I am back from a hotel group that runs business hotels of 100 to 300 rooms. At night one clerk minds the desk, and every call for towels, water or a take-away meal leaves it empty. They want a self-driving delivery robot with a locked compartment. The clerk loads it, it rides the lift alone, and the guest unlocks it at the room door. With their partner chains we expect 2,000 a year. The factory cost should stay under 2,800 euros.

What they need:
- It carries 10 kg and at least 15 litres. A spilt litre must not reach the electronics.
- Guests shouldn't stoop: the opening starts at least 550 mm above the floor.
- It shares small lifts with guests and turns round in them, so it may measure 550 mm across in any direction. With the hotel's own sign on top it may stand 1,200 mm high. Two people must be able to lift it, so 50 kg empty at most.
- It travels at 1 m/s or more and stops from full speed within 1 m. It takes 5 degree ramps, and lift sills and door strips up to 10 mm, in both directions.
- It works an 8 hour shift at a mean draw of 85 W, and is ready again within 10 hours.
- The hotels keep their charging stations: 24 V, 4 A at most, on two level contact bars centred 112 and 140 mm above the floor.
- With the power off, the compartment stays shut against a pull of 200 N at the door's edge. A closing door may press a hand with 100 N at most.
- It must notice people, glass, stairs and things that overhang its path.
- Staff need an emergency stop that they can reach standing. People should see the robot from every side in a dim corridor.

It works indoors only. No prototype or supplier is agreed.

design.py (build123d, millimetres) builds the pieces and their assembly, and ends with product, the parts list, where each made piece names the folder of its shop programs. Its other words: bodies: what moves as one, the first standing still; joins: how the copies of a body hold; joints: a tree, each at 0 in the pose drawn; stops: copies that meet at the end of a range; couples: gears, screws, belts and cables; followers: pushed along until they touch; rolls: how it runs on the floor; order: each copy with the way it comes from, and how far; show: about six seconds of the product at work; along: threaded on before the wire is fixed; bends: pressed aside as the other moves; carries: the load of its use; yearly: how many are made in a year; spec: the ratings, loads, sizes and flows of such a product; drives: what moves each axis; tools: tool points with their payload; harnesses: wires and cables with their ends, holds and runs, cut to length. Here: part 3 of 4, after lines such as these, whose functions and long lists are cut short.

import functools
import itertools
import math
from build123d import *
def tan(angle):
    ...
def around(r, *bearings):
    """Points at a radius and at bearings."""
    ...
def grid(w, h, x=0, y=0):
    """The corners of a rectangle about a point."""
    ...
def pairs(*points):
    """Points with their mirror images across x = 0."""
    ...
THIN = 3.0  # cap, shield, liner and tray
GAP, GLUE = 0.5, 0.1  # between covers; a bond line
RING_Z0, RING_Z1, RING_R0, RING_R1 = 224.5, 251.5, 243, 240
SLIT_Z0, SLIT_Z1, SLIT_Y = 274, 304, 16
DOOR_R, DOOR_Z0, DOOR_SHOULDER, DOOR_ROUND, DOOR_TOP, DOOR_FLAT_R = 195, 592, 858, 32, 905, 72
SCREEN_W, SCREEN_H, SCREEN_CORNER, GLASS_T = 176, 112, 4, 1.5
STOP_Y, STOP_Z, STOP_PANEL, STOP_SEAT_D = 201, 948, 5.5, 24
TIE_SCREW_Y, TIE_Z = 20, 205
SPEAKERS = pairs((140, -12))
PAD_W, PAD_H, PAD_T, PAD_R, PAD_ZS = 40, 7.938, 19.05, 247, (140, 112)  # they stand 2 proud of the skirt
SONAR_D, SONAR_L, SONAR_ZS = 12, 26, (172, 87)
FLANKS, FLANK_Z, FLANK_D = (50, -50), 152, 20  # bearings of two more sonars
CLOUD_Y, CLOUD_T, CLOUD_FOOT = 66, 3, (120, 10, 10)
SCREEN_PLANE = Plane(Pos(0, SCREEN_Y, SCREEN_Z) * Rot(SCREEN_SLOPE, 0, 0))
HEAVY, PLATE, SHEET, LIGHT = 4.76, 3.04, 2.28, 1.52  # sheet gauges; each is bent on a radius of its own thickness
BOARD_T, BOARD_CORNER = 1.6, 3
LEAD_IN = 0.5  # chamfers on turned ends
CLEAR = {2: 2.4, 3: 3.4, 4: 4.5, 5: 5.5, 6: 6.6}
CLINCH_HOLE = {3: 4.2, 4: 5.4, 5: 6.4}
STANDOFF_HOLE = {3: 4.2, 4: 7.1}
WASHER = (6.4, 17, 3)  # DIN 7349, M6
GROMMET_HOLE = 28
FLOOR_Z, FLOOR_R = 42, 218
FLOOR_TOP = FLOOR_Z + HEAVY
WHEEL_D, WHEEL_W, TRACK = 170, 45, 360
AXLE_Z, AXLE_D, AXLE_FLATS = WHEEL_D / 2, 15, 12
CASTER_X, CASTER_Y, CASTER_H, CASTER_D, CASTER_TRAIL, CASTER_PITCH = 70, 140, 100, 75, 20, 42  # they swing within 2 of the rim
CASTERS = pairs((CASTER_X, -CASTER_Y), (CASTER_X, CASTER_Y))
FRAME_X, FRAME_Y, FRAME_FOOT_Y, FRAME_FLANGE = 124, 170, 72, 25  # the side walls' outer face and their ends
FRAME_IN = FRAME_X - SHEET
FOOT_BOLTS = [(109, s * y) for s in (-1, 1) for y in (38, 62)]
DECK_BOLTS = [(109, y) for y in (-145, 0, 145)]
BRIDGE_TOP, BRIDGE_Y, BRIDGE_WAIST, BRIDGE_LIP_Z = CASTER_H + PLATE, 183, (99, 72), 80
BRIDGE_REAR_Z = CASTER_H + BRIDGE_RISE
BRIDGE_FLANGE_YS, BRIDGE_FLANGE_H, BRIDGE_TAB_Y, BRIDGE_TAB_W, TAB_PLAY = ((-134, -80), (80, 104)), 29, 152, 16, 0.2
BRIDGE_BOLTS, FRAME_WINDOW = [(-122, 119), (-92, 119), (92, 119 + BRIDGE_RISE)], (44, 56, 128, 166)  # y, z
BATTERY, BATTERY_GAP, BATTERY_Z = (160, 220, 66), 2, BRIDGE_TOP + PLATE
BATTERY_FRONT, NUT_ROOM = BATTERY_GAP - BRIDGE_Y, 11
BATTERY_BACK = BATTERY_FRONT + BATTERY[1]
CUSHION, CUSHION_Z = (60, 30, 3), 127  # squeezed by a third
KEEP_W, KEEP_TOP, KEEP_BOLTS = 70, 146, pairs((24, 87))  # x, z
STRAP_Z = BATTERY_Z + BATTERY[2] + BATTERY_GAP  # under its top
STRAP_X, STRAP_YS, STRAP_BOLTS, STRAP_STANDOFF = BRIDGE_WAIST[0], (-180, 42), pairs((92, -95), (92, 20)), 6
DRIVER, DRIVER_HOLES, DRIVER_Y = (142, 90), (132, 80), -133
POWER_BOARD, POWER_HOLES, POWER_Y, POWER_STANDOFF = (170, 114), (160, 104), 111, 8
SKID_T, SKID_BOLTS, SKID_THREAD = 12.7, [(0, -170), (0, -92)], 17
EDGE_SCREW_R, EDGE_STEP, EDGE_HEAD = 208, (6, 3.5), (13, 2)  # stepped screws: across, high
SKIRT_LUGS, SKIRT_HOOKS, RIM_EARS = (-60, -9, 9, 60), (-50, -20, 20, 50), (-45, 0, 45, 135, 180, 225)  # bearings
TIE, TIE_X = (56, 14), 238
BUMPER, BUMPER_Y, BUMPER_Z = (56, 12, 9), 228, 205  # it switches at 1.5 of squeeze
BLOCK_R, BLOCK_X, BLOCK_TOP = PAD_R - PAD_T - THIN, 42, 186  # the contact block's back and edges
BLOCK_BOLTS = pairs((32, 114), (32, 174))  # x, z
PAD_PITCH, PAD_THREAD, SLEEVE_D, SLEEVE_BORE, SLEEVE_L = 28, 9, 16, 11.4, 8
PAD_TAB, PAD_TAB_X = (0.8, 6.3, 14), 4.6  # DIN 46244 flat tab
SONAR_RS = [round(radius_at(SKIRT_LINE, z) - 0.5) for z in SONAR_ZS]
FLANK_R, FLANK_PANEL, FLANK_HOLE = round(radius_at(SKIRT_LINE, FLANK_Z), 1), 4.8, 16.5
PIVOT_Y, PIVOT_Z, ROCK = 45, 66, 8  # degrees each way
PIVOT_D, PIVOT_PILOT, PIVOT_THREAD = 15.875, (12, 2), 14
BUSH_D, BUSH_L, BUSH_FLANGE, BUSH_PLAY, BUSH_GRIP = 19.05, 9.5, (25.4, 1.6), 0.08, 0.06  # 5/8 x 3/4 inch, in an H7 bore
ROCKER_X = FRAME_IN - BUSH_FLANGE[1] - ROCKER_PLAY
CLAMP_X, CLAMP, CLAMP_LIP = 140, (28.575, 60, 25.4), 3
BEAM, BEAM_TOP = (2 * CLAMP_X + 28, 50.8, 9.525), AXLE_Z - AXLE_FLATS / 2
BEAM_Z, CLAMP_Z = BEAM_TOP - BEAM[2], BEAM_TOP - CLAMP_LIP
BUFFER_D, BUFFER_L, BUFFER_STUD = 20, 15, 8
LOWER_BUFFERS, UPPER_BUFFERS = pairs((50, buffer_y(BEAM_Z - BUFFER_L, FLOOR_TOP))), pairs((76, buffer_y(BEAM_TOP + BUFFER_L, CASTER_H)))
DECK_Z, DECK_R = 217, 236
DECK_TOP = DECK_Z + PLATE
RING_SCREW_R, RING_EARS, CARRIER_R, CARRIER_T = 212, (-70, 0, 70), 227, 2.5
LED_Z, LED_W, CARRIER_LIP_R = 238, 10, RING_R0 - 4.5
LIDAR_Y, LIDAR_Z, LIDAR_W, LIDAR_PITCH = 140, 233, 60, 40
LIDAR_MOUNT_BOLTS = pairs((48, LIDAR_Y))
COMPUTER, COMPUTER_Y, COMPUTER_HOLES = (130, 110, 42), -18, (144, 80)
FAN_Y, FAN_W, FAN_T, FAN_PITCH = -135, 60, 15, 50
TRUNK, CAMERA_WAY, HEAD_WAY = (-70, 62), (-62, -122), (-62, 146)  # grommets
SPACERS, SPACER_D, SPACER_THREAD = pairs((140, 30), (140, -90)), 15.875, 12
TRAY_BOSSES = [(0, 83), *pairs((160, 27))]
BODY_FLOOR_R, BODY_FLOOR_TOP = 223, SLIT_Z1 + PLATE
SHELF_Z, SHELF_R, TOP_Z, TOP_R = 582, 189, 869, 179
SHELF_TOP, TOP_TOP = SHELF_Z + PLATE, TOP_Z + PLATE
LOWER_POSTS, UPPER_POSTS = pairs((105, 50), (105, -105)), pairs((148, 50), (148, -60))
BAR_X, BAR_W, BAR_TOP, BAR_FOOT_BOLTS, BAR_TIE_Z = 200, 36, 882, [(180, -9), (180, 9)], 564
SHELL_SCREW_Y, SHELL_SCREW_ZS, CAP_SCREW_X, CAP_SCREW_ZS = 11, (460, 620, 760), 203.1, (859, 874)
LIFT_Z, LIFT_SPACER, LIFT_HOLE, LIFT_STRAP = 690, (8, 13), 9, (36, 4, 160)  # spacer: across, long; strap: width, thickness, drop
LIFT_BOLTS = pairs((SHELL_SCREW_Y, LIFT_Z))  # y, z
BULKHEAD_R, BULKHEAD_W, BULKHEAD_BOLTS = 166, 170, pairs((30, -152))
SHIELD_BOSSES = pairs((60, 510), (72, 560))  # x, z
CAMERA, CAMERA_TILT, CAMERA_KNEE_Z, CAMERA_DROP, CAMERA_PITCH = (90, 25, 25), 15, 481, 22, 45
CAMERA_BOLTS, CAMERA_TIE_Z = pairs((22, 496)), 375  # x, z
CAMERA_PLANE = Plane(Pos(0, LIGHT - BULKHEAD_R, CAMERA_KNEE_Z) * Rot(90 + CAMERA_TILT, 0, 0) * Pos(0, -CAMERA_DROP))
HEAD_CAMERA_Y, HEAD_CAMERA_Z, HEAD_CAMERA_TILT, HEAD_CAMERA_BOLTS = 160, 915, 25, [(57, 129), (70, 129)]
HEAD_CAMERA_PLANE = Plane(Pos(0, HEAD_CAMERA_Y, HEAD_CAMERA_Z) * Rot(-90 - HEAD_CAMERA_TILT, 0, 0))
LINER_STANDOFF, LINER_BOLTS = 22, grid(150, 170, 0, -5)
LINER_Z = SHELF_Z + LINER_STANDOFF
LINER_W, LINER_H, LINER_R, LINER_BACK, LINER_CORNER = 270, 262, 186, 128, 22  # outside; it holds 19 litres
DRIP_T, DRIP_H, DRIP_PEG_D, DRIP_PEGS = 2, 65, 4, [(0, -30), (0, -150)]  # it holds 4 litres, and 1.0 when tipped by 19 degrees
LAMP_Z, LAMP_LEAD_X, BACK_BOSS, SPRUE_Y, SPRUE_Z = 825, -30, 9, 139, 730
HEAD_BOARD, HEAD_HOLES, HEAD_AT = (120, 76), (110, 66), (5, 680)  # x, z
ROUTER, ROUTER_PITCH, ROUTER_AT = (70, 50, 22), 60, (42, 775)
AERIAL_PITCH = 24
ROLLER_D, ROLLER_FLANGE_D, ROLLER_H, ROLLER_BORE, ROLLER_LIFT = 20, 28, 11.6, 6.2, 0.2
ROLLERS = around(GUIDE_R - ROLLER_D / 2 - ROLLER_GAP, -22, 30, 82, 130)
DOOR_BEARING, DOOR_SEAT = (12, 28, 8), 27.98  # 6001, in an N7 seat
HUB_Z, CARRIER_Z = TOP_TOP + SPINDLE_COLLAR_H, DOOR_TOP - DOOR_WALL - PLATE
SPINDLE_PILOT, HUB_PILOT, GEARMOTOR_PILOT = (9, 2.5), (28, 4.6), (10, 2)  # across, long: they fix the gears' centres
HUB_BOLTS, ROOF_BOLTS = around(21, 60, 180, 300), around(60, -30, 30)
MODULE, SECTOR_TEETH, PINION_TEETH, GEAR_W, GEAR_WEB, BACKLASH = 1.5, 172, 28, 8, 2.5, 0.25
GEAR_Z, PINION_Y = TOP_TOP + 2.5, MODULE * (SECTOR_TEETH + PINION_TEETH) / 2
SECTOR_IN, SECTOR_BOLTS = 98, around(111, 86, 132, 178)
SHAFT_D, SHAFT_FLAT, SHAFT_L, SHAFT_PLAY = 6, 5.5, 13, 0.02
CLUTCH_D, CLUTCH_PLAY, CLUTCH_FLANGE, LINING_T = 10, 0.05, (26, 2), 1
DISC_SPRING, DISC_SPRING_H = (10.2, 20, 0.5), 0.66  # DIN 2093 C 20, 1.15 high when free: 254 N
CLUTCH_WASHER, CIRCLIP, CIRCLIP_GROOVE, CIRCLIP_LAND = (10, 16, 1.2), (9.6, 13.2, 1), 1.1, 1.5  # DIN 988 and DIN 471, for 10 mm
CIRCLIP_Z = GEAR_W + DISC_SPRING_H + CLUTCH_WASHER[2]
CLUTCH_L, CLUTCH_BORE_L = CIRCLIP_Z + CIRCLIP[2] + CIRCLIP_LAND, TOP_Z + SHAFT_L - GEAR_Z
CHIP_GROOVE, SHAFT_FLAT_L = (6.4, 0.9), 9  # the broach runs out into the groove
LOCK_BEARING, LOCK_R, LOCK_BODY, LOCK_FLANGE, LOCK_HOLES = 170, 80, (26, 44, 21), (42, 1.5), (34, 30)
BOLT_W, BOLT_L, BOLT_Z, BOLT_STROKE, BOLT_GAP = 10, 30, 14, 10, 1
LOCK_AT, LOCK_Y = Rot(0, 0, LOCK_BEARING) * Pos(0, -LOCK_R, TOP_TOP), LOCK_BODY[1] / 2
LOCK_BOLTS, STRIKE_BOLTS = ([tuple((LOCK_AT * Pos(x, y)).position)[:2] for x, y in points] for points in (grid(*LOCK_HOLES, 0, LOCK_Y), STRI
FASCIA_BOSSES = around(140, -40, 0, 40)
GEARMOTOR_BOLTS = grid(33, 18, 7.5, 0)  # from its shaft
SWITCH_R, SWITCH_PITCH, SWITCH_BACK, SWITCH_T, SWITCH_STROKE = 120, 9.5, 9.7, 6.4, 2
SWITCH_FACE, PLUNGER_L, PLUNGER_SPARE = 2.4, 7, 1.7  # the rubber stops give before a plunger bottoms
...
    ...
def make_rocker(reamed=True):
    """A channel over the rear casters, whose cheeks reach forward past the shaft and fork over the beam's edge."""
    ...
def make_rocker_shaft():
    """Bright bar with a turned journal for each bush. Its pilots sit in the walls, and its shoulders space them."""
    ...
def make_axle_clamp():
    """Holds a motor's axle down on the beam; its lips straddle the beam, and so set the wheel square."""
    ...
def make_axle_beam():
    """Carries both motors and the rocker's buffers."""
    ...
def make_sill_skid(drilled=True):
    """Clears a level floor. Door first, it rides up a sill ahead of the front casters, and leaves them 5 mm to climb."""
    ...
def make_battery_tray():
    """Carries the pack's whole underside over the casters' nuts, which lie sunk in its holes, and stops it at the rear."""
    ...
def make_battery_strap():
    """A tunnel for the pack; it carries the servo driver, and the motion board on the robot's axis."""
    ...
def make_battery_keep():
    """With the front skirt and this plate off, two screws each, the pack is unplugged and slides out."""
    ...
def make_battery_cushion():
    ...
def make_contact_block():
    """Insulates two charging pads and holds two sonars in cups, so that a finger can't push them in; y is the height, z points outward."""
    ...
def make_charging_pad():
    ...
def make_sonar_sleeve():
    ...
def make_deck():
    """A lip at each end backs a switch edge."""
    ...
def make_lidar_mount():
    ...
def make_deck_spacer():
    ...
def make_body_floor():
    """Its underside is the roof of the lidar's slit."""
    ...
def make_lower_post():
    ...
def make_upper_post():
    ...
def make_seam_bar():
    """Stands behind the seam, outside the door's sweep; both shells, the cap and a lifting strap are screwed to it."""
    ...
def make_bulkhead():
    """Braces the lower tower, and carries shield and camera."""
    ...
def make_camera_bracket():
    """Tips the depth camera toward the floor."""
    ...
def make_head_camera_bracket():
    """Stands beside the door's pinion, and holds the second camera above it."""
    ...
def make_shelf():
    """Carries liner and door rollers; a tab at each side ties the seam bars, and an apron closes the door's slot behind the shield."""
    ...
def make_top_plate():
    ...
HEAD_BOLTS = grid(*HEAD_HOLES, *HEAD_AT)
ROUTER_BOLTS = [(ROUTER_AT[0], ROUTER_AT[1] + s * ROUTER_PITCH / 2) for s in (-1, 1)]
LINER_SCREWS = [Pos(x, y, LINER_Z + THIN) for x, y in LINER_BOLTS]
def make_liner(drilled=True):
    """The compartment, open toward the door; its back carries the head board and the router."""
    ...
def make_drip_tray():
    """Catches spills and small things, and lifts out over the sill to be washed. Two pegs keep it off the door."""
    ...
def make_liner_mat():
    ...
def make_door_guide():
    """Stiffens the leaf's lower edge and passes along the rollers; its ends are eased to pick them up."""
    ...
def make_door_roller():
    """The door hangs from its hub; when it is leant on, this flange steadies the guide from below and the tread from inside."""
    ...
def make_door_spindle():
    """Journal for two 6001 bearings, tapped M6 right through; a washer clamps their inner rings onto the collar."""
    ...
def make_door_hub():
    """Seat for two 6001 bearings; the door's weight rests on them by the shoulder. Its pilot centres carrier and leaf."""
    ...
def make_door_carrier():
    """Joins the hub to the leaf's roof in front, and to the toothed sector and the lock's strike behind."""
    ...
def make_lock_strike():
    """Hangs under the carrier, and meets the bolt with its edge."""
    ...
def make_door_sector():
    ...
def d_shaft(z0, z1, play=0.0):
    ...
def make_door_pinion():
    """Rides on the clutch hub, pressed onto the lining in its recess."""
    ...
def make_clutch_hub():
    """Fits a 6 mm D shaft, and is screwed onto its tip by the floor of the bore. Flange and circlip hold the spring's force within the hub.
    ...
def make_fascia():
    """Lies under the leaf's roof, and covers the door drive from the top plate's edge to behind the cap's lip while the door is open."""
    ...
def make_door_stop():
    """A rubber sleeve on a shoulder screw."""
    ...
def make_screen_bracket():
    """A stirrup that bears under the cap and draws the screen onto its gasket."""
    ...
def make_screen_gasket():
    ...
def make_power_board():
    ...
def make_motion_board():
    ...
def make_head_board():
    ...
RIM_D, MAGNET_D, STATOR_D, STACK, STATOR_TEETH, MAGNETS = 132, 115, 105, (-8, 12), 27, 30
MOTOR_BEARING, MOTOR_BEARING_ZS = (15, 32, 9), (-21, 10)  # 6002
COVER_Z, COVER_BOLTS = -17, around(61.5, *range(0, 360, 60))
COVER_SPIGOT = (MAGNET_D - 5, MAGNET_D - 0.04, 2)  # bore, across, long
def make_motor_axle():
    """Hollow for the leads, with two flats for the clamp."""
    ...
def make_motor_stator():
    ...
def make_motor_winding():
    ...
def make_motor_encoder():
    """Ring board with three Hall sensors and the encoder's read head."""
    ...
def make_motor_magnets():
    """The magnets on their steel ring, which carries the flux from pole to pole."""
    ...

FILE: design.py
def make_motor_rim():
    seat, z = MOTOR_BEARING[1] / 2, MOTOR_BEARING_ZS[1]
    with BuildPart() as part:
        revolve(section([(0, 22), (RIM_D / 2 - 2, 22), (RIM_D / 2, 20), (RIM_D / 2, COVER_Z), (MAGNET_D / 2, COVER_Z), (MAGNET_D / 2, 18),
                         (seat + 4, 18), (seat + 4, z), (seat, z), (seat, z + 9), (seat - 3, z + 9), (seat - 3, 19.8), (0, 19.8)]), Axis.Z)
        rods(COVER_BOLTS, 4, COVER_Z, COVER_Z + 10, CUT)
    return part.part


def make_motor_cover():
    seat, z = MOTOR_BEARING[1] / 2, MOTOR_BEARING_ZS[0]
    with BuildPart() as part:
        revolve(section([(seat - 3, z - 1.5), (seat + 4, z - 1.5), (seat + 7, COVER_Z - 3), (RIM_D / 2 - 0.5, COVER_Z - 3), (RIM_D / 2 - 0.5, COVER_Z),
                         (seat + 4, COVER_Z), (seat + 4, z + 9), (seat, z + 9), (seat, z), (seat - 3, z)]), Axis.Z)
        add(tube(52, 64, 4.5, COVER_Z))  # the encoder's scale
        add(tube(*COVER_SPIGOT, COVER_Z))  # centres the bearing in the rim
        rods(COVER_BOLTS, CLEAR[4], COVER_Z - 3, COVER_Z, CUT)
    return part.part


def make_tyre():
    with BuildPart() as part:
        Cylinder(WHEEL_D / 2, WHEEL_W)
        fillet(part.edges().filter_by(GeomType.CIRCLE), 8)
        rods(CENTRE, RIM_D, -WHEEL_W, WHEEL_W, CUT)
        for z in (-8, 6):
            add(tube(WHEEL_D - 4, WHEEL_D + 2, 2, z), mode=CUT)
    return part.part


def make_rocker_bush():
    d, t = BUSH_FLANGE
    with BuildPart() as part:
        rods(CENTRE, d, 0, t)
        rods(CENTRE, BUSH_D + BUSH_GRIP, t - BUSH_L, 0)
        chamfer(part.edges().sort_by(Axis.Z)[0], LEAD_IN)
        rods(CENTRE, PIVOT_D + BUSH_PLAY, t - BUSH_L, t, CUT)
    return part.part


def make_rocker_buffer():
    with BuildPart() as part:
        rods(CENTRE, BUFFER_D, 0, BUFFER_L)
        rods(CENTRE, 6, -BUFFER_STUD, 0)
    return part.part


def make_pad_tab():
    t, w, h = PAD_TAB
    with BuildPart() as part:
        add(bent(Plane.XZ, [(-4, 0), (PAD_TAB_X + t / 2, 0), (PAD_TAB_X + t / 2, h)], t, -w / 2, w / 2))
        rods(CENTRE, 3.2, 0, t, CUT)
    return part.part


def make_clutch_lining():
    return tube(DISC_SPRING[0], CLUTCH_FLANGE[0], LINING_T)


def make_clutch_spring():
    bore, d, t = DISC_SPRING
    with BuildPart() as part:
        revolve(section([(d / 2, 0), (d / 2, t), (bore / 2, DISC_SPRING_H), (bore / 2, DISC_SPRING_H - t)]), Axis.Z)
    return part.part


def make_clutch_washer():
    return tube(*CLUTCH_WASHER)


def make_clutch_circlip():
    bore, d, t = CIRCLIP
    eyes = pairs((2.2, d / 2 - 0.3))
    with BuildPart() as part:
        with BuildSketch():
            Circle(d / 2)
            with Locations(*eyes):
                Circle(1.6)
            holes(CENTRE, bore)
            holes(eyes, 1.5)
            polygon(oblong(1.6, d, 0, d / 2), CUT)
        extrude(amount=t)
    return part.part


def make_door_lock():  # coil and return spring aren't drawn
    """The bolt leaves its face at y = 0."""
    (w, length, h), way = LOCK_BODY, BOLT_W + TAB_PLAY
    with BuildPart() as part:
        add(prism(Plane.XY, oblong(LOCK_FLANGE[0], length, 0, LOCK_Y), 3, 0, LOCK_FLANGE[1]))
        block((-w / 2, w / 2), (0, length), (0, h))
        add(prism(Plane.XZ, oblong(way, way, 0, BOLT_Z), 0, 0, -BOLT_L), mode=CUT)
        rods(grid(*LOCK_HOLES, 0, LOCK_Y), CLEAR[3], 0, LOCK_FLANGE[1], CUT)
    return part.part


def make_lock_bolt():
    """Square toward the shut door's strike, and bevelled toward the closing one."""
    x, tip = BOLT_W / 2, -BOLT_STROKE
    outline = [(-x, tip), (1 - x, tip), (x, tip + BOLT_W - 1), (x, tip + BOLT_L), (-x, tip + BOLT_L)]
    return prism(Plane.XY, outline, 0, BOLT_Z - x, BOLT_Z + x)


def make_caster_plate():
    with BuildPart() as part:
        add(prism(Plane.XY, oblong(60, 60), 6, CASTER_H - CASTER_PLATE_T, CASTER_H))
        rods(CENTRE, 38, CASTER_H - 8, CASTER_H - 1)
        rods(grid(CASTER_PITCH, CASTER_PITCH), CLEAR[5], CASTER_H - 5, CASTER_H, CUT)
        rods(CENTRE, 10, CASTER_H - 16, CASTER_H - 1)
        rods(CENTRE, 18, CASTER_H - 18, CASTER_H - 15.2)
    return part.part


def make_caster_fork():
    hub, crown = (-CASTER_TRAIL, CASTER_D / 2), CASTER_H - 12
    with BuildPart() as part:
        add(prism(Plane.YZ, [(18, crown), (-22, crown), (hub[0] - 9, hub[1] - 8), (hub[0] + 6, hub[1] - 8)], 4, -15.5, 15.5))
        block((-13, 13), (-50, 50), (0, crown - 3), CUT)
        rods(CENTRE, 38, crown - 1, CASTER_H - 8.1)
        rods(CENTRE, 10.2, crown - 5, CASTER_H, CUT)
        rods([hub], 8, -16, 16, plane=Plane.YZ)
    return part.part


def make_caster_wheel():
    with BuildPart() as part:
        Cylinder(CASTER_D / 2, 25)
        fillet(part.edges().filter_by(GeomType.CIRCLE), 6)
        rods(CENTRE, 8.1, -15, 15, CUT)
        for z in (-12.5, 8.5):
            add(tube(20, 44, 4, z), mode=CUT)
    return part.part


def make_battery():
    with BuildPart() as part:
        Box(*BATTERY, align=UP)
        fillet(part.edges(), 5)
        with Locations(BATTERY_SOCKET):
            Box(7, 16, 14, mode=CUT)
    return part.part


def make_servo_driver():
    """Supply, stop input and CAN are on its rear face, each motor's sockets on its side."""
    with BuildPart() as part:
        add(prism(Plane.XY, oblong(*DRIVER), 3, 0, BOARD_T))
        Box(DRIVER_W, DRIVER[1], DRIVER_H, align=UP)
        rods(grid(*DRIVER_HOLES), CLEAR[3], 0, 5, CUT)
        with Locations((0, -30, DRIVER_H)), GridLocations(8, 0, 14, 1):
            Box(4, 32, 16, mode=CUT)
        for at, size in DRIVER_SOCKETS.values():
            with Locations(at):
                Box(*size, mode=CUT)
    return part.part


def make_computer():
    w, d, h = COMPUTER
    with BuildPart() as part:
        add(prism(Plane.XY, oblong(COMPUTER_HOLES[0] + 12, d), 4, 0, LIGHT))
        Box(w, d, h, align=UP)
        rods(grid(*COMPUTER_HOLES), CLEAR[4], 0, 5, CUT)
        with Locations((0, 0, h)), GridLocations(8, 0, 15, 1):
            Box(4.5, d, 16, mode=CUT)
        for at, size in COMPUTER_SOCKETS.values():
            with Locations(at):
                Box(*size, mode=CUT)
    return part.part


def make_lidar():
    """Its scan plane lies in the middle of the slit."""
    with BuildPart() as part:
        add(prism(Plane.XY, oblong(LIDAR_W, LIDAR_W), 8, 0, 43))
        drafted(CENTRE, LIDAR_W - 10, 69, 43, draft=7)
        fillet(part.edges().sort_by(Axis.Z)[-1], 3)
        rods(pairs((LIDAR_PITCH / 2, 0)), 3, 0, 7, CUT)
        with Locations(LIDAR_SOCKET):
            Box(12, 26, 7, mode=CUT)
    return part.part


def make_depth_camera():
    with BuildPart() as part:
        add(prism(Plane.XY, oblong(*CAMERA[:2]), 10, 0, CAMERA[2]))
        rods(pairs((CAMERA_PITCH / 2, 0)), 3, 0, 6, CUT)
        rods([(x, 0) for x in (-32, -18, 4, 32)], 9, CAMERA[2] - 1, CAMERA[2], CUT)
        with Locations((CAMERA_SOCKET_X, 0)):
            Box(3.5, 9, 13, mode=CUT)
    return part.part


def make_fan():  # the rotor is drawn as one with the frame
    with BuildPart() as part:
        add(prism(Plane.XY, oblong(FAN_W, FAN_W), 4, 0, FAN_T))
        rods(CENTRE, FAN_W - 3, 0, FAN_T, CUT)
        rods(grid(FAN_PITCH, FAN_PITCH), CLEAR[3], 0, FAN_T, CUT)
        rods(CENTRE, 25, 0, FAN_T - 1)
        with PolarLocations(20, 4, 45):
            Box(20, 3, 2, align=UP)
        with Locations((0, 0, 8.5)), PolarLocations(19, 7):
            Box(16, 12, 1, rotation=(35, 0, 0))
    return part.part


def make_led_strip():  # a straight strip whose ends meet, drawn as a ring
    low, high = LED_Z - LED_W / 2, LED_Z + LED_W / 2
    r0, r1 = [CARRIER_R + GLUE - (z - RING_Z0 - CARRIER_T) * tan(0.6) for z in (low, high)]
    with BuildPart() as part:
        revolve(section([(r0, low), (r0 + 1.6, low), (r1 + 1.6, high), (r1, high)]), Axis.Z)
    return part.part


def make_bumper_edge():
    length, w, h = BUMPER
    with BuildPart() as part:
        Box(length, w, h, align=UP)
        fillet(part.edges().filter_by(Axis.X).group_by(Axis.Z)[-1], 5)
    return part.part


def make_sonar():
    with BuildPart() as part:
        Cylinder(SONAR_D / 2, SONAR_L, align=DOWN)
        chamfer(part.edges().filter_by(GeomType.CIRCLE), LEAD_IN)
        with Locations((0, 0, -SONAR_L)):
            Box(*SONAR_SOCKET, align=UP, mode=CUT)
    return part.part


def make_flank_sonar():
    """Its countersunk head lies flush with the skirt; the barrel is M16x1."""
    r, head = BUTTON_D / 2, FLANK_D / 2
    with BuildPart() as part:
        revolve(section([(0, 0), (head, 0), (r, r - head), (r, -SONAR_L), (0, -SONAR_L)]), Axis.Z)
        add(tube(SONAR_D + 2, BUTTON_D, GAP, -GAP), mode=CUT)
        with Locations((0, 0, -SONAR_L)):
            Box(*SONAR_SOCKET, align=UP, mode=CUT)
    return part.part


def button(head):  # the head is drawn as one with the body
    """A 16 mm panel button; the panel's face is at z = 0."""
    with BuildPart() as part:
        revolve(section([(0, -BUTTON_L), (7, -BUTTON_L), (7, -12), (BUTTON_D / 2, -12), (BUTTON_D / 2, 0), *head]), Axis.Z)
    return part.part


def make_stop_button():
    return button([(10, 0), (10, 4), (6, 4), (6, 9), (15, 9), (15, 15), (12, 18), (0, 19)])


def make_push_button():
    return button([(9.5, 0), (9, 2), (6.5, 2), (6.5, 3.5), (0, 3.5)])


def make_button_nut():
    with BuildPart() as part:
        with BuildSketch():
            RegularPolygon(9.5, 6, major_radius=False)
            holes(CENTRE, BUTTON_D)
        extrude(amount=3)
    return part.part


def make_door_motor():
    """Worm gearmotor; its mounting face is at z = 0."""
    with BuildPart() as part:
        add(prism(Plane.XY, oblong(46, 32, 7.5, 0), 3, -25, 0))
        rods([(0, -13)], 24.4, 30, 62, plane=Plane.YZ)
        rods(GEARMOTOR_BOLTS, 3, -7, 0, CUT)
        rods(CENTRE, GEARMOTOR_PILOT[0], 0, GEARMOTOR_PILOT[1])
        rods(CENTRE, SHAFT_D + 0.1, -15, GEARMOTOR_PILOT[1], CUT)
    return part.part


def make_door_motor_shaft():
    with BuildPart() as part:
        rods(CENTRE, SHAFT_D, -15, SHAFT_L - SHAFT_FLAT_L)
        add(d_shaft(0, SHAFT_L))
        rods(CENTRE, 3, SHAFT_L - 7, SHAFT_L, CUT)
    return part.part

def make_door_switch():
    with BuildPart() as part:
        block((-9.9, 9.9), (SWITCH_FACE, SWITCH_BACK + 3), (0, SWITCH_T))
        block((-2.1, 2.1), (SWITCH_FACE, PLUNGER_L + PLUNGER_SPARE), (2.9, 5.6), CUT)
        rods(pairs((SWITCH_PITCH / 2, SWITCH_BACK)), CLEAR[2], 0, SWITCH_T, CUT)
    return part.part


def make_switch_plunger():
    with BuildPart() as part:
        block((-2, 2), (0, PLUNGER_L), (3, 5.5))
    return part.part


def make_shoulder_screw():
    """ISO 7379 shoulder screw, 6 x 12 with an M5 end."""
    r, top = SHOULDER_D / 2, SHOULDER_L + 4.5
    with BuildPart() as part:
        revolve(section([(0, -9.5), (2.5, -9.5), (2.5, 0), (r, 0), (r, SHOULDER_L), (5, SHOULDER_L), (5, top), (0, top)]), Axis.Z)
        with BuildSketch(Plane.XY.offset(top)):
            RegularPolygon(1.5, 6, major_radius=False)
        extrude(amount=-2.5, mode=CUT)
    return part.part


def make_edge_screw():
    """Stepped screw with a low, wide head and an M4 end."""
    (d, h), (head, t) = EDGE_STEP, EDGE_HEAD
    with BuildPart() as part:
        revolve(section([(0, -6), (2, -6), (2, 0), (d / 2, 0), (d / 2, h), (head / 2, h), (head / 2, h + t), (0, h + t)]), Axis.Z)
        with BuildSketch(Plane.XY.offset(h + t)):
            RegularPolygon(1.5, 6, major_radius=False)
        extrude(amount=-2.5, mode=CUT)
    return part.part


def make_touchscreen():
    with BuildPart() as part:
        add(prism(Plane.XY, oblong(SCREEN_W, SCREEN_H), SCREEN_CORNER, -GLASS_T, 0))
        add(prism(Plane.XY, oblong(*SCREEN_BODY[:2]), 3, -SCREEN_DEPTH, -GLASS_T))
        rods(grid(*SCREEN_HOLES), 3, -SCREEN_DEPTH, 6 - SCREEN_DEPTH, CUT)
        for (x, y), size in SCREEN_SOCKETS.values():
            with Locations((x, y, -SCREEN_DEPTH)):
                Box(*size, 13, mode=CUT)
    return part.part


def make_speaker():
    with BuildPart() as part:
        with BuildSketch():
            SlotCenterToCenter(SPEAKER_PITCH, 8, rotation=90)
            RectangleRounded(*SPEAKER_FLANGE, 3)
            holes([(0, s * SPEAKER_PITCH / 2) for s in (-1, 1)], CLEAR[2])
        extrude(amount=-2)
        revolve(section([(0, -2), (18, -2), (10, -5), (10, -9), (0, -9)]), Axis.Z)
        revolve(section([(0, 0), (17, 0), (6, -3), (0, -2)]), Axis.Z, mode=CUT)
    return part.part


def make_router():
    with BuildPart() as part:
        with BuildSketch():
            SlotCenterToCenter(ROUTER_PITCH, 10, rotation=90)
            holes([(0, s * ROUTER_PITCH / 2) for s in (-1, 1)], 3.2)
        extrude(amount=BOARD_T)
        add(prism(Plane.XY, oblong(*ROUTER[:2]), 3, 0, ROUTER[2]))
        rods(pairs((AERIAL_PITCH / 2, ROUTER[2] / 2)), 6.35, -ROUTER[0] / 2, -ROUTER[0] / 2 - 6, plane=Plane.YZ)
        for at, size in ROUTER_SOCKETS.values():
            with Locations(at):
                Box(*size, mode=CUT)
    return part.part


def make_aerial():
    with BuildPart() as part:
        revolve(section([(3.175, 0), (4.5, 0), (4.5, 10), (3.5, 26), (0, 27), (0, 6.5), (3.175, 6.5)]), Axis.Z)
    return part.part


def make_lamp():
    with BuildPart() as part:
        Box(120, 14, 6, align=UP)
        fillet(part.edges().group_by(Axis.Z)[-1], 2)
    return part.part


def make_grommet():
    r, lip, t = GROMMET_HOLE / 2, GROMMET_HOLE / 2 + 2.5, PLATE
    with BuildPart() as part:
        revolve(section([(r - 2, -1), (r - 1, -2), (lip, -2), (lip, 0), (r, 0), (r, t), (lip, t), (lip, t + 2), (r - 1, t + 2), (r - 2, t + 1)]), Axis.Z)
    return part.part


# ================================================================ standard parts
def make_bearing_ring(size, outer):  # without balls and cage
    bore, d, width = size
    race = bore + 0.32 * (d - bore)
    if not outer:
        return tube(bore, race, width)
    with BuildPart() as part:
        add(tube(d + bore - race, d, width))
        add(tube(race + 0.1, d - 1, width - 0.6, 0.3))  # seals
    return part.part


@functools.cache
def make_standard(name):
    """A screw, nut, washer or standoff from its name, such as ISO7380 M4x8."""
    kind, size = name.split()
    d, length = ([float(v) for v in size.lstrip("M").split("x")] + [0])[:2]
    r, key = d / 2, 0
    shank = [(0, -length), (0.38 * d, -length), (r, 0.12 * d - length)]
    if kind == "ISO7380":
        head = {3: 5.7, 4: 7.6, 5: 9.5, 6: 10.5}[d] / 2
        points, key = shank + [(r, 0), (head, 0), (head, 0.08 * d), (0.9 * head, 0.22 * d), (0.45 * head, 0.55 * d), (0, 0.55 * d)], {3: 2, 4: 2.5, 5: 3, 6: 4}[d]
    elif kind == "ISO4762":
        head = {2: 3.8, 3: 5.5, 4: 7, 5: 8.5, 6: 10}[d] / 2
        points, key = shank + [(r, 0), (head, 0), (head, 0.9 * d), (0.9 * head, d), (0, d)], {2: 1.5, 3: 2.5, 4: 3, 5: 4, 6: 5}[d]
    elif kind == "ISO10642":
        points, key = shank + [(r, -0.62 * d), (1.12 * d, 0), (0, 0)], {3: 2, 4: 2.5}[d]
    elif kind == "TAPPING":
        points = [(0, -length), (0.1 * d, -length), (r, 0.8 * d - length), (r, 0), (0.95 * d, 0), (0.95 * d, 0.48 * d), (0.63 * d, 0.83 * d), (0, 0.83 * d)]
    elif kind == "CLINCH":
        head, high = {3: (3.15, 1.5), 4: (3.95, 2), 5: (4.35, 2)}[d]
        points = [(r, -0.9), (CLINCH_HOLE[d] / 2, -0.9), (CLINCH_HOLE[d] / 2, 0), (head, 0), (head, high), (r, high)]
    elif kind == "STANDOFF":
        return tube(d, STANDOFF_HOLE[d], length)
    elif kind == "DIN7349":
        return tube(*WASHER)
    with BuildPart() as part:
        if kind == "ISO7040":
            with BuildSketch():
                RegularPolygon(4, 6, major_radius=False)
                holes(CENTRE, d)
            extrude(amount=4.7)
            revolve(section([(r, 4.7), (3.75, 4.7), (3.2, 6.2), (r, 6.2)]), Axis.Z)
        else:
            revolve(section(points), Axis.Z)
        if key or kind == "TAPPING":
            with BuildSketch(Plane.XY.offset(points[-1][1])):
                if key:
                    RegularPolygon(key / 2, 6, major_radius=False)
                else:
                    Rectangle(d, d / 4)
                    Rectangle(d / 4, d)
            extrude(amount=-0.4 * d, mode=CUT)
    return part.part


# ================================================================ places
PX, NX, PY, NY, PZ, NZ = (1, 0, 0), (-1, 0, 0), (0, 1, 0), (0, -1, 0), (0, 0, 1), (0, 0, -1)
HALF_TURNS = [Rot(0, 0, 0), Rot(0, 0, 180)]  # copy 1 is the left (+X) or the front one
SIDES = (1, -1)
UPRIGHT = Plane.XZ.location  # x stays, y becomes the height, z points to the front


def on(points, z, way=PZ):
    return [toward((x, y, z), way) for x, y in points]


def on_side(points, x, way):
    return [toward((x, y, z), way) for y, z in points]


def on_face(points, y, way):
    return [toward((x, y, z), way) for x, z in points]


def twice(places):
    return [turn * place for turn in HALF_TURNS for place in places]


def on_back(at):
    """On the bosses of the liner's back; x runs toward -X, y is the height."""
    return Plane((at[0], LINER_BACK + BACK_BOSS, at[1]), x_dir=NX, z_dir=PY).location


WHEELS = [Plane((s * TRACK / 2, 0, AXLE_Z), x_dir=(0, s, 0), z_dir=(s, 0, 0)).location for s in SIDES]
PIVOT_ENDS = [toward((s * FRAME_X, PIVOT_Y, PIVOT_Z), (s, 0, 0)) for s in SIDES]
POWER_BOARD_Z, MOTION_Z = BRIDGE_REAR_Z + POWER_STANDOFF, STRAP_Z + STRAP_STANDOFF
DRIVER_AT, POWER_AT, MOTION_AT = Pos(0, DRIVER_Y, MOTION_Z), Pos(0, POWER_Y, POWER_BOARD_Z), Pos(0, 0, MOTION_Z)
BATTERY_AT = Pos(0, (BATTERY_FRONT + BATTERY_BACK) / 2, BATTERY_Z)
CUSHIONS = [Pos(0, CUSHION[2] - BRIDGE_Y, CUSHION_Z) * UPRIGHT, Pos(0, BATTERY_AT.position.Y, STRAP_Z - CUSHION[2])]
PADS = twice([Pos(0, PAD_T - PAD_R, z) * UPRIGHT for z in PAD_ZS])
PAD_TABS = [pad * Rot(180, 0, 0) for pad in PADS]
CAMERAS = [CAMERA_PLANE.location, HEAD_CAMERA_PLANE.location]
COMPUTER_AT, LIDAR_AT = Pos(0, COMPUTER_Y, DECK_TOP), Pos(0, LIDAR_Y, LIDAR_Z)
SONARS = twice([Pos(0, -r, z) * UPRIGHT for r, z in zip(SONAR_RS, SONAR_ZS)])
BUTTONS = on_face([(0, STOP_Z)], STOP_Y, PY) + on_face([(BUTTON_X, z) for z in (POWER_Z, RELEASE_Z)], BUTTON_Y, PY)
PANEL_NUTS = [place * Pos(0, 0, -t - 3) for place, t in zip(BUTTONS + FLANK_SONARS, (STOP_PANEL, THIN, THIN, FLANK_PANEL, FLANK_PANEL))]
GROMMETS = on([TRUNK], DECK_Z) + on([TRUNK, CAMERA_WAY], SLIT_Z1) + on([HEAD_WAY], SHELF_Z) + on([HEAD_WAY], TOP_Z)
SCREEN_AT = SCREEN_PLANE.location
PINION_AT = Pos(0, PINION_Y, TOP_Z)
SPINDLE_ENDS = on(CENTRE, TOP_Z, NZ) + on(CENTRE, HUB_Z + 2 * DOOR_BEARING[2])
EDGE_SCREWS = on(around(EDGE_SCREW_R, *RIM_EARS), FLOOR_Z, NZ) + twice(on(around(EDGE_SCREW_R, *SKIRT_LUGS), FLOOR_Z, NZ))

# Machine screws without a lock nut have a nylon locking patch, which the standard names don't say
FASTENERS = {
    "Foot screw": ("ISO7380 M5x10", twice(on(FOOT_BOLTS, FLOOR_Z, NZ))),
    "Wall nut": ("CLINCH M5", twice(on(FOOT_BOLTS, FLOOR_TOP + SHEET) + on(DECK_BOLTS, DECK_Z - SHEET, NZ))),
    "Skid screw": ("ISO7380 M5x20", on(SKID_BOLTS, FLOOR_TOP)),
    "Pivot washer": ("DIN7349 M6", PIVOT_ENDS),
    "Pivot screw": ("ISO7380 M6x16", [place * Pos(0, 0, WASHER[2]) for place in PIVOT_ENDS]),
    "Clamp screw": ("ISO4762 M6x20", on(CLAMP_BOLTS, BEAM_Z, NZ)),
    "Motor cover screw": ("ISO7380 M4x10", [wheel * place for wheel in WHEELS for place in on(COVER_BOLTS, COVER_Z - 3, NZ)]),
    "Bridge screw": ("ISO7380 M5x8", [p for s in SIDES for p in on_side(BRIDGE_BOLTS, s * FRAME_X, (s, 0, 0))]),
    "Bridge nut": ("CLINCH M5", on(FRONT_CASTER_BOLTS, BRIDGE_TOP) + [p for s in SIDES for p in on_side(BRIDGE_BOLTS, s * (FRAME_IN - PLATE), (-s, 0, 0))]),
    "Caster screw": ("ISO7380 M5x8", on(FRONT_CASTER_BOLTS + REAR_CASTER_BOLTS, CASTER_H - CASTER_PLATE_T, NZ)),
    "Bridge standoff": (f"STANDOFF M3x{POWER_STANDOFF}", on(POWER_STUDS, BRIDGE_REAR_Z)),
    "Power board screw": ("ISO7380 M3x6", on(POWER_STUDS, POWER_BOARD_Z + BOARD_T)),
    "Block screw": ("TAPPING 2.9x9.5", twice(on_face(BLOCK_BOLTS, -BLOCK_R, PY))),
    "Pad screw": ("ISO7380 M3x8", twice(on_face(pairs(*[(PAD_PITCH / 2, z) for z in PAD_ZS]), -BLOCK_R, PY))),
    "Tab screw": ("ISO7380 M3x6", [tab * Pos(0, 0, PAD_TAB[0]) for tab in PAD_TABS]),
    "Strap screw": ("ISO7380 M4x10", on(STRAP_BOLTS, BATTERY_Z + LIGHT)),
    "Keep screw": ("ISO7380 M4x8", on_face(KEEP_BOLTS, -BRIDGE_Y - PLATE, NY)),
    "Strap standoff": (f"STANDOFF M3x{STRAP_STANDOFF}", on(STRAP_STUDS, STRAP_Z)),
    "Strap board screw": ("ISO7380 M3x6", on(STRAP_STUDS, MOTION_Z + BOARD_T)),
    "Skirt screw": ("ISO10642 M3x10", tie_screws(-1) + tie_screws(1)),
    "Deck screw": ("ISO7380 M5x8", twice(on(DECK_BOLTS, DECK_TOP))),
    "Deck nut": ("CLINCH M4", on(DECK_NUTS, DECK_Z, NZ)),
    "Fan nut": ("CLINCH M3", on(FAN_BOLTS, DECK_Z, NZ)),
    "Fan screw": ("ISO7380 M3x20", on(FAN_BOLTS, DECK_TOP + FAN_T)),
    "Computer screw": ("ISO7380 M4x8", on(COMPUTER_BOLTS, DECK_TOP + LIGHT)),
    "Mount screw": ("ISO7380 M4x8", on(LIDAR_MOUNT_BOLTS, DECK_TOP + LIGHT)),
    "Lidar screw": ("ISO7380 M3x6", on(pairs((LIDAR_PITCH / 2, LIDAR_Y)), LIDAR_Z - LIGHT, NZ)),
    "Ring screw": ("ISO7380 M4x40", on(RING_BOLTS, RING_Z1)),
    "Spacer screw": ("ISO7380 M6x12", on(SPACERS, DECK_Z, NZ) + on(SPACERS, BODY_FLOOR_TOP)),
    "Tray screw": ("TAPPING 3.5x13", on(TRAY_BOSSES, BODY_FLOOR_TOP)),
    "Body floor nut": ("CLINCH M4", on(BODY_FLOOR_NUTS, SLIT_Z1, NZ)),
    "Post screw": ("ISO7380 M6x16", on(LOWER_POSTS, SLIT_Z1, NZ) + on(LOWER_POSTS, SHELF_TOP) + on(UPPER_POSTS, SHELF_Z, NZ) + on(UPPER_POSTS, TOP_TOP)),
    "Bar foot screw": ("ISO7380 M4x10", twice(on(BAR_FOOT_BOLTS, BODY_FLOOR_TOP + PLATE))),
    "Bar tie screw": ("ISO7380 M3x6", twice(on_side([(0, BAR_TIE_Z)], BAR_X - 2 * PLATE, NX))),
    "Bulkhead screw": ("ISO7380 M4x8", on(BULKHEAD_BOLTS, BODY_FLOOR_TOP + LIGHT) + on(BULKHEAD_BOLTS, SHELF_TOP)),
    "Bulkhead nut": ("CLINCH M4", on(BULKHEAD_BOLTS, SHELF_Z - LIGHT, NZ)),
    "Camera bracket nut": ("CLINCH M3", on_face(CAMERA_BOLTS, -BULKHEAD_R, NY)),
    "Camera bracket screw": ("ISO7380 M3x6", on_face(CAMERA_BOLTS, 2 * LIGHT - BULKHEAD_R, PY)),
    "Camera screw": ("ISO7380 M3x6", [camera * place for camera in CAMERAS for place in on(pairs((CAMERA_PITCH / 2, 0)), -LIGHT, NZ)]),
    "Top plate nut": ("CLINCH M3", on(HEAD_CAMERA_BOLTS + LOCK_BOLTS, TOP_Z, NZ)),
    "Lock screw": ("ISO7380 M3x8", on(LOCK_BOLTS, TOP_TOP + LOCK_FLANGE[1])),
    "Strike screw": ("ISO7380 M4x6", on(STRIKE_BOLTS, CARRIER_Z + PLATE)),
    "Fascia screw": ("TAPPING 2.9x9.5", on(FASCIA_BOSSES, TOP_Z, NZ)),
    "Head bracket screw": ("ISO7380 M3x8", on(HEAD_CAMERA_BOLTS, TOP_TOP + LIGHT)),
    "Shield screw": ("TAPPING 3.5x13", on_face(SHIELD_BOSSES, LIGHT - BULKHEAD_R, PY)),
    "Roller nut": ("ISO7040 M5", on(ROLLERS, SHELF_Z, NZ)),
    "Liner standoff": (f"STANDOFF M4x{LINER_STANDOFF}", on(LINER_BOLTS, SHELF_Z)),
    "Liner screw": ("ISO10642 M4x10", LINER_SCREWS),
    "Head board screw": ("TAPPING 2.9x9.5", on_face(HEAD_BOLTS, LINER_BACK + BACK_BOSS + BOARD_T, PY)),
    "Router screw": ("TAPPING 2.9x9.5", on_face(ROUTER_BOLTS, LINER_BACK + BACK_BOSS + BOARD_T, PY)),
    "Spindle washer": ("DIN7349 M6", SPINDLE_ENDS),
    "Spindle screw": ("ISO7380 M6x12", [place * Pos(0, 0, WASHER[2]) for place in SPINDLE_ENDS]),
    "Hub screw": ("ISO7380 M4x14", on(HUB_BOLTS, DOOR_TOP)),
    "Roof screw": ("ISO7380 M4x10", on(ROOF_BOLTS, DOOR_TOP)),
    "Carrier nut": ("CLINCH M4", on(ROOF_BOLTS, CARRIER_Z, NZ)),
    "Sector screw": ("TAPPING 3.5x13", on(SECTOR_BOLTS, CARRIER_Z + PLATE)),
    "Door motor screw": ("ISO7380 M3x8", on([(x, PINION_Y + y) for x, y in GEARMOTOR_BOLTS], TOP_TOP)),
    "Pinion screw": ("ISO7380 M3x10", on([(0, PINION_Y)], GEAR_Z + CLUTCH_L)),
    "Switch screw": ("ISO4762 M2x10", on(SWITCH_BOLTS, TOP_TOP + SWITCH_T)),
    "Stop nut": ("ISO7040 M5", on(DOOR_STOPS, TOP_Z, NZ)),
    "Screen screw": ("ISO7380 M3x6", [SCREEN_AT * place for place in on(grid(*SCREEN_HOLES), -SCREEN_DEPTH - LIGHT, NZ)]),
    "Speaker screw": ("TAPPING 2.2x6.5", on(speaker_bolts(), SPEAKER_Z - 2, NZ)),
    "Cap screw": ("ISO10642 M3x8", CAP_SCREWS),
    "Long shell screw": ("ISO10642 M3x20", [p for s in (-1, 1) for p in shell_screws(s, SHELL_SCREW_ZS[:1])]),
    "Shell screw": ("ISO10642 M3x14", [p for s in (-1, 1) for p in shell_screws(s, SHELL_SCREW_ZS[1:])]),
    "Lifting screw": ("ISO7380 M4x20", [p for s in SIDES for p in on_side(LIFT_BOLTS, s * (BAR_X + LIFT_SPACER[1] + LIFT_STRAP[1]), (s, 0, 0))]),
}


def copies(piece, places):
    return [place * piece for place in places]


def fitted(name):
    standard, places = FASTENERS[name]
    return copies(make_standard(standard), places)


if __name__ == "__main__":
    assembly = Compound(children=[
        Pos(0, 0, FLOOR_Z) * make_floor_plate(),  # Floor plate-1
        *copies(make_frame_wall(), HALF_TURNS),  # Frame wall
        Pos() * make_caster_bridge(),  # Caster bridge-1
        Pos() * make_sill_skid(),  # Sill skid-1
        Pos() * make_rocker(),  # Rocker-1
        Pos(0, 0, BEAM_TOP - BEAM[2] / 2) * make_axle_beam(),  # Axle beam-1
        toward((0, PIVOT_Y, PIVOT_Z), PX) * make_rocker_shaft(),  # Rocker shaft-1
        *copies(make_rocker_bush(), [place * Pos(0, 0, ROCKER_X - FRAME_X) for place in PIVOT_ENDS]),  # Rocker bush
        *copies(make_rocker_buffer(), on(LOWER_BUFFERS, BEAM_Z, NZ) + on(UPPER_BUFFERS, BEAM_TOP)),  # Rocker buffer
        *copies(make_axle_clamp(), twice([Pos(CLAMP_X, 0)])),  # Axle clamp
        *copies(make_motor_axle(), WHEELS),  # Motor axle
        *copies(make_motor_stator(), WHEELS),  # Motor stator
        *copies(make_motor_winding(), WHEELS),  # Motor winding
        *copies(make_motor_encoder(), WHEELS),  # Motor encoder
        *copies(make_motor_magnets(), WHEELS),  # Motor magnets
        *copies(make_motor_rim(), WHEELS),  # Motor rim
        *copies(make_motor_cover(), WHEELS),  # Motor cover
        *copies(make_bearing_ring(MOTOR_BEARING, False), [w * Pos(0, 0, z) for w in WHEELS for z in MOTOR_BEARING_ZS]),  # Wheel bearing inner
        *copies(make_bearing_ring(MOTOR_BEARING, True), [w * Pos(0, 0, z) for w in WHEELS for z in MOTOR_BEARING_ZS]),  # Wheel bearing outer
        *copies(make_tyre(), WHEELS),  # Tyre
        *copies(make_caster_plate(), [Pos(x, y) for x, y in CASTERS]),  # Caster plate
        *copies(make_caster_fork(), [Pos(x, y) for x, y in CASTERS]),  # Caster fork
        *copies(make_caster_wheel(), on([(x, y - CASTER_TRAIL) for x, y in CASTERS], CASTER_D / 2, PX)),  # Caster wheel
        Pos(0, 0, BRIDGE_TOP) * make_battery_tray(),  # Battery tray-1
        BATTERY_AT * make_battery(),  # Battery-1
        Pos(0, -BRIDGE_Y) * UPRIGHT * make_battery_keep(),  # Battery keep-1
        *copies(make_battery_cushion(), CUSHIONS),  # Battery cushion
        Pos(0, 0, BATTERY_Z) * make_battery_strap(),  # Battery strap-1
        DRIVER_AT * make_servo_driver(),  # Servo driver-1
        POWER_AT * make_power_board(),  # Power board-1
        MOTION_AT * make_motion_board(),  # Motion board-1
        *copies(make_contact_block(), twice([Pos(0, -BLOCK_R) * UPRIGHT])),  # Contact block
        *copies(make_charging_pad(), PADS),  # Charging pad
        *copies(make_pad_tab(), PAD_TABS),  # Pad tab
        *copies(make_sonar_sleeve(), twice(on_face([(0, z) for z in SONAR_ZS], PAD_T - PAD_R, PY))),  # Sonar sleeve
        *copies(make_sonar(), SONARS),  # Sonar
        *copies(make_flank_sonar(), FLANK_SONARS),  # Flank sonar
        Pos() * make_lower_rim(),  # Lower rim-1
        *copies(make_bumper_edge(), twice([Pos(0, -BUMPER_Y - GLUE, BUMPER_Z) * UPRIGHT])),  # Bumper edge
        *copies(make_edge_screw(), EDGE_SCREWS),  # Edge screw
        Pos(0, 0, DECK_Z) * make_deck(),  # Deck-1
        Pos(0, FAN_Y, DECK_TOP) * make_fan(),  # Fan-1
        COMPUTER_AT * make_computer(),  # Computer-1
        Pos(0, LIDAR_Y, DECK_TOP) * make_lidar_mount(),  # Lidar mount-1
        LIDAR_AT * make_lidar(),  # Lidar-1
        *copies(make_ring_carrier(), HALF_TURNS),  # Ring carrier
        Pos() * make_led_strip(),  # LED strip-1
        *copies(make_ring_diffuser(), HALF_TURNS),  # Ring diffuser
        *copies(make_deck_spacer(), on(SPACERS, DECK_TOP)),  # Deck spacer
        *copies(make_grommet(), GROMMETS),  # Grommet
        Pos() * make_lidar_tray(),  # Lidar tray-1
        Pos(0, 0, SLIT_Z1) * make_body_floor(),  # Body floor-1
        *copies(make_lower_post(), on(LOWER_POSTS, BODY_FLOOR_TOP)),  # Lower post
        Pos() * make_bulkhead(),  # Bulkhead-1
        Pos() * make_camera_bracket(),  # Camera bracket-1
        *copies(make_depth_camera(), CAMERAS),  # Depth camera
        Pos(0, 0, SHELF_Z) * make_shelf(),  # Shelf-1
        *copies(make_seam_bar(), HALF_TURNS),  # Seam bar
        *copies(make_upper_post(), on(UPPER_POSTS, SHELF_TOP)),  # Upper post
        *copies(make_door_roller(), on(ROLLERS, SHELF_TOP + ROLLER_LIFT)),  # Door roller
        *copies(make_shoulder_screw(), on(ROLLERS, SHELF_TOP) + on(DOOR_STOPS, TOP_TOP)),  # Shoulder screw
        Pos() * make_liner(),  # Liner-1
        Pos(0, 0, LINER_Z + THIN) * make_drip_tray(),  # Drip tray-1
        Pos(0, 0, LINER_Z + THIN + DRIP_T) * make_liner_mat(),  # Liner mat-1
        Pos(0, LINER_BACK - THIN, LAMP_Z) * UPRIGHT * make_lamp(),  # Lamp-1
        on_back(HEAD_AT) * make_head_board(),  # Head board-1
        on_back(ROUTER_AT) * make_router(),  # Router-1
        *copies(make_aerial(), [on_back(ROUTER_AT) * p for p in on_side(pairs((AERIAL_PITCH / 2, ROUTER[2] / 2)), -ROUTER[0] / 2, NX)]),  # Aerial
        Pos(0, 0, TOP_Z) * make_top_plate(),  # Top plate-1
        Pos() * make_head_camera_bracket(),  # Head camera bracket-1
        Pos(0, 0, TOP_TOP) * make_door_spindle(),  # Door spindle-1
        *copies(make_bearing_ring(DOOR_BEARING, False), [Pos(0, 0, HUB_Z + z) for z in (0, DOOR_BEARING[2])]),  # Door bearing inner
        *copies(make_bearing_ring(DOOR_BEARING, True), [Pos(0, 0, HUB_Z + z) for z in (0, DOOR_BEARING[2])]),  # Door bearing outer
        Pos(0, 0, HUB_Z) * make_door_hub(),  # Door hub-1
        Pos(0, 0, CARRIER_Z) * make_door_carrier(),  # Door carrier-1
        Pos(0, 0, GEAR_Z) * make_door_sector(),  # Door sector-1
        Pos(0, PINION_Y, GEAR_Z) * make_door_pinion(),  # Door pinion-1
        Pos(0, PINION_Y, GEAR_Z) * make_clutch_hub(),  # Clutch hub-1
        Pos(0, PINION_Y, GEAR_Z + CLUTCH_FLANGE[1]) * make_clutch_lining(),  # Clutch lining-1
        Pos(0, PINION_Y, GEAR_Z + GEAR_W) * make_clutch_spring(),  # Clutch spring-1
        Pos(0, PINION_Y, GEAR_Z + GEAR_W + DISC_SPRING_H) * make_clutch_washer(),  # Clutch washer-1
        Pos(0, PINION_Y, GEAR_Z + CIRCLIP_Z) * make_clutch_circlip(),  # Clutch circlip-1
        LOCK_AT * make_door_lock(),  # Door lock-1
        LOCK_AT * make_lock_bolt(),  # Lock bolt-1
        LOCK_AT * make_lock_strike(),  # Lock strike-1
        Pos() * make_fascia(),  # Fascia-1
        PINION_AT * make_door_motor(),  # Door motor-1
        PINION_AT * make_door_motor_shaft(),  # Door motor shaft-1

        *copies(make_door_switch(), DOOR_ENDS),  # Door switch
        *copies(make_switch_plunger(), [DOOR_ENDS[0], DOOR_ENDS[1] * Pos(0, -SWITCH_STROKE)]),  # Switch plunger
        *copies(make_door_stop(), on(DOOR_STOPS, TOP_TOP)),  # Door stop
        Pos() * make_door_leaf(),  # Door leaf-1
        Pos() * make_door_guide(),  # Door guide-1
        Pos() * make_cap(),  # Cap-1
        Pos() * make_head_window(),  # Head window-1
        SCREEN_AT * Pos(0, 0, -GLASS_T - GASKET_GAP) * make_screen_gasket(),  # Screen gasket-1
        SCREEN_AT * make_touchscreen(),  # Touchscreen-1
        SCREEN_AT * make_screen_bracket(),  # Screen bracket-1
        *copies(make_speaker(), [Pos(x, y, SPEAKER_Z) for x, y in SPEAKERS]),  # Speaker
        SCREEN_AT * Pos(0, CLOUD_Y + CLOUD_FOOT[1] / 2, CLOUD_FOOT[2] / 2) * make_cloud_foot(),  # Cloud foot-1
        SCREEN_AT * Pos(0, CLOUD_Y) * UPRIGHT * make_cloud_sign(),  # Cloud sign-1
        Pos() * make_shield(),  # Shield-1
        Pos() * make_sensor_window(),  # Sensor window-1
        Pos() * make_front_shell(),  # Front shell-1
        Pos() * make_rear_shell(),  # Rear shell-1
        *copies(make_side_strip(), HALF_TURNS),  # Side strip
        *copies(make_lifting_spacer(), [p for s in SIDES for p in on_side(LIFT_BOLTS, s * BAR_X, (s, 0, 0))]),  # Lifting spacer
        *copies(make_lifting_strap(), HALF_TURNS),  # Lifting strap
        Pos() * make_front_skirt(),  # Front skirt-1
        Pos() * make_rear_skirt(),  # Rear skirt-1
        *copies(make_skirt_tie(), twice([Pos(TIE_X - PLATE, 0, TIE_Z) * Plane.YZ.location])),  # Skirt tie
        BUTTONS[0] * make_stop_button(),  # Stop button-1
        BUTTONS[1] * make_push_button(),  # Power button-1
        BUTTONS[2] * make_push_button(),  # Release button-1
        *copies(make_button_nut(), PANEL_NUTS),  # Button nut
        *fitted("Foot screw"),  # Foot screw
        *fitted("Wall nut"),  # Wall nut
        *fitted("Skid screw"),  # Skid screw
        *fitted("Pivot washer"),  # Pivot washer
        *fitted("Pivot screw"),  # Pivot screw
        *fitted("Clamp screw"),  # Clamp screw
        *fitted("Motor cover screw"),  # Motor cover screw
        *fitted("Bridge screw"),  # Bridge screw
        *fitted("Bridge nut"),  # Bridge nut
        *fitted("Caster screw"),  # Caster screw
        *fitted("Bridge standoff"),  # Bridge standoff
        *fitted("Power board screw"),  # Power board screw
        *fitted("Block screw"),  # Block screw
        *fitted("Pad screw"),  # Pad screw
        *fitted("Tab screw"),  # Tab screw
        *fitted("Strap screw"),  # Strap screw
        *fitted("Keep screw"),  # Keep screw
        *fitted("Strap standoff"),  # Strap standoff
        *fitted("Strap board screw"),  # Strap board screw
        *fitted("Skirt screw"),  # Skirt screw
        *fitted("Deck screw"),  # Deck screw
        *fitted("Deck nut"),  # Deck nut
        *fitted("Fan nut"),  # Fan nut
        *fitted("Fan screw"),  # Fan screw
        *fitted("Computer screw"),  # Computer screw
        *fitted("Mount screw"),  # Mount screw
        *fitted("Lidar screw"),  # Lidar screw
        *fitted("Ring screw"),  # Ring screw
        *fitted("Spacer screw"),  # Spacer screw
        *fitted("Tray screw"),  # Tray screw
        *fitted("Body floor nut"),  # Body floor nut
        *fitted("Post screw"),  # Post screw
        *fitted("Bar foot screw"),  # Bar foot screw
        *fitted("Bar tie screw"),  # Bar tie screw
        *fitted("Bulkhead screw"),  # Bulkhead screw
        *fitted("Bulkhead nut"),  # Bulkhead nut
        *fitted("Camera bracket nut"),  # Camera bracket nut
        *fitted("Camera bracket screw"),  # Camera bracket screw
        *fitted("Camera screw"),  # Camera screw
        *fitted("Top plate nut"),  # Top plate nut
        *fitted("Lock screw"),  # Lock screw
        *fitted("Strike screw"),  # Strike screw
        *fitted("Fascia screw"),  # Fascia screw
        *fitted("Head bracket screw"),  # Head bracket screw
        *fitted("Shield screw"),  # Shield screw
        *fitted("Roller nut"),  # Roller nut
        *fitted("Liner standoff"),  # Liner standoff
        *fitted("Liner screw"),  # Liner screw
        *fitted("Head board screw"),  # Head board screw
        *fitted("Router screw"),  # Router screw
        *fitted("Spindle washer"),  # Spindle washer
        *fitted("Spindle screw"),  # Spindle screw
        *fitted("Hub screw"),  # Hub screw
        *fitted("Roof screw"),  # Roof screw
        *fitted("Carrier nut"),  # Carrier nut
        *fitted("Sector screw"),  # Sector screw
        *fitted("Door motor screw"),  # Door motor screw
        *fitted("Pinion screw"),  # Pinion screw
        *fitted("Switch screw"),  # Switch screw
        *fitted("Stop nut"),  # Stop nut
        *fitted("Screen screw"),  # Screen screw
        *fitted("Speaker screw"),  # Speaker screw
        *fitted("Cap screw"),  # Cap screw
        *fitted("Long shell screw"),  # Long shell screw
        *fitted("Shell screw"),  # Shell screw
        *fitted("Lifting screw"),  # Lifting screw
    ])


# ================================================================ pieces
STEEL, MILD, ALU, ALU_BAR, PROFILE = "mild steel S235", "steel DC01", "aluminium 5052-H32", "aluminium 6061-T6", "aluminium 6063-T6"
WHITE, BLACK = "#f1f2f3 plastic", "black plastic"
MADE = {
    "Floor plate": (STEEL, "black paint"), "Frame wall": (STEEL, "zinc steel"), "Caster bridge": (STEEL, "zinc steel"),
    "Rocker": (STEEL, "zinc steel"), "Axle beam": (STEEL, "zinc steel"), "Rocker shaft": ("stainless steel 303", "stainless steel"),
    "Axle clamp": (ALU_BAR, "aluminium"), "Sill skid": ("acetal (POM)", BLACK), "Fascia": ("ABS", BLACK), "Lock strike": (STEEL, "zinc steel"),
    "Battery tray": (ALU, "aluminium"), "Battery strap": (MILD, "zinc steel"), "Battery keep": (STEEL, "zinc steel"),
    "Battery cushion": ("foam", "black rubber"), "Skirt tie": (STEEL, "zinc steel"),
    "Contact block": ("PC-ABS V0", BLACK), "Charging pad": ("brass C360", "nickel"), "Sonar sleeve": ("rubber EPDM", "black rubber"),
    "Lower rim": ("PP", BLACK), "Deck": (ALU, "aluminium"), "Lidar mount": (ALU, "aluminium"),
    "Ring diffuser": ("PC", "#38f0b0 plastic"),
    "Ring carrier": ("ABS", WHITE), "Deck spacer": ("free-cutting steel 11SMnPb30", "zinc steel"),
    "Lidar tray": ("ABS", WHITE), "Body floor": (ALU, "white paint"), "Lower post": (PROFILE, "aluminium"), "Upper post": (PROFILE, "aluminium"),
    "Bulkhead": (MILD, "zinc steel"), "Camera bracket": (MILD, "zinc steel"), "Shelf": (ALU, "aluminium"), "Seam bar": (STEEL, "zinc steel"),
    "Door roller": ("acetal (POM)", WHITE), "Liner": ("ABS", "light grey plastic"), "Liner mat": ("silicone", "dark grey rubber"),
    "Top plate": (ALU, "aluminium"), "Door spindle": ("stainless steel 303", "stainless steel"), "Door hub": (ALU_BAR, "aluminium"),
    "Door carrier": (ALU, "aluminium"), "Door sector": ("acetal (POM)", WHITE), "Door stop": ("rubber NR", "black rubber"),
    "Door pinion": ("free-cutting steel 11SMnPb30", "zinc steel"), "Clutch hub": ("stainless steel 303", "stainless steel"),
    "Drip tray": ("PP", "light grey plastic"), "Head camera bracket": (MILD, "zinc steel"), "Head window": ("acrylic", "#15171d plastic"),
    "Door leaf": ("PC", "#101214 plastic"), "Door guide": ("PC-ABS", BLACK), "Cap": ("PC-ABS", WHITE),
    "Screen gasket": ("foam", "black rubber"), "Screen bracket": (ALU, "aluminium"),
    "Cloud foot": ("acrylic", "#d9d6ec plastic"), "Cloud sign": ("acrylic", "#d9d6ec plastic"),
    "Shield": ("ABS", WHITE), "Sensor window": ("acrylic", "#15171d plastic"), "Front shell": ("ABS", WHITE), "Rear shell": ("ABS", WHITE),
    "Lifting spacer": ("free-cutting steel 11SMnPb30", "zinc steel"),
    "Side strip": ("ABS", "#1c1d21 plastic"), "Front skirt": ("ABS", WHITE), "Rear skirt": ("ABS", WHITE),
    "Power board": ("FR4", "green plastic"), "Motion board": ("FR4", "green plastic"), "Head board": ("FR4", "green plastic"),
}


def threads(places, d, depth, pitch=None, male=False):
    """Threads that start at these places and run against their z axes."""
    return [{"male": male, "d": d, "pitch": pitch or PITCH[d], "from": tuple(p.position), "to": tuple((p * Pos(0, 0, -depth)).position)} for p in places]


def unit(name, finish, material, grams, tapped_holes=()):
    return {"bought": name, "finish": finish, "material": material, "grams": grams, **({"threads": tapped_holes} if tapped_holes else {})}


HUB_MOTOR = "brushless hub servo motor 24 V 150 W, 6 N m, 170 x 45 tyre, Hall sensors and 1024-line encoder"
CASTER = "swivel castor, 60 x 60 plate, 75 mm polyurethane wheel, 100 high"
GEARMOTOR = "self-locking worm gear motor 24 V 6 W, 150:1, 40 rpm, 0.4 N m (its gears bear 2.5 N m)"
SOLENOID = "solenoid bolt 24 V 8 W, sprung out, 10 mm stroke, holds 800 N"
MICROSWITCH = "microswitch with long-overtravel pin plunger (trips at 1.2 of 3.7 mm), 30 V 0.1 A"
BOUGHT = {
    "Motor axle": unit(HUB_MOTOR, "steel", "steel", 90), "Motor stator": unit(HUB_MOTOR, "steel", "steel", 750),
    "Motor winding": unit(HUB_MOTOR, "copper", "copper", 380), "Motor encoder": unit(HUB_MOTOR, "green plastic", "FR4", 10),
    "Motor magnets": unit(HUB_MOTOR, "nickel", "steel", 160), "Motor cover": unit(HUB_MOTOR, "aluminium", "aluminium", 130),
    "Motor rim": unit(HUB_MOTOR, "aluminium", "aluminium", 620, threads(on(COVER_BOLTS, COVER_Z, NZ), 4, 10)),
    "Tyre": unit(HUB_MOTOR, "black rubber", "rubber", 460),
    "Wheel bearing inner": unit(HUB_MOTOR, "steel", "steel", 10), "Wheel bearing outer": unit(HUB_MOTOR, "steel", "steel", 20),
    "Door bearing inner": {"bought": "BEARING 6001"}, "Door bearing outer": {"bought": "BEARING 6001"},
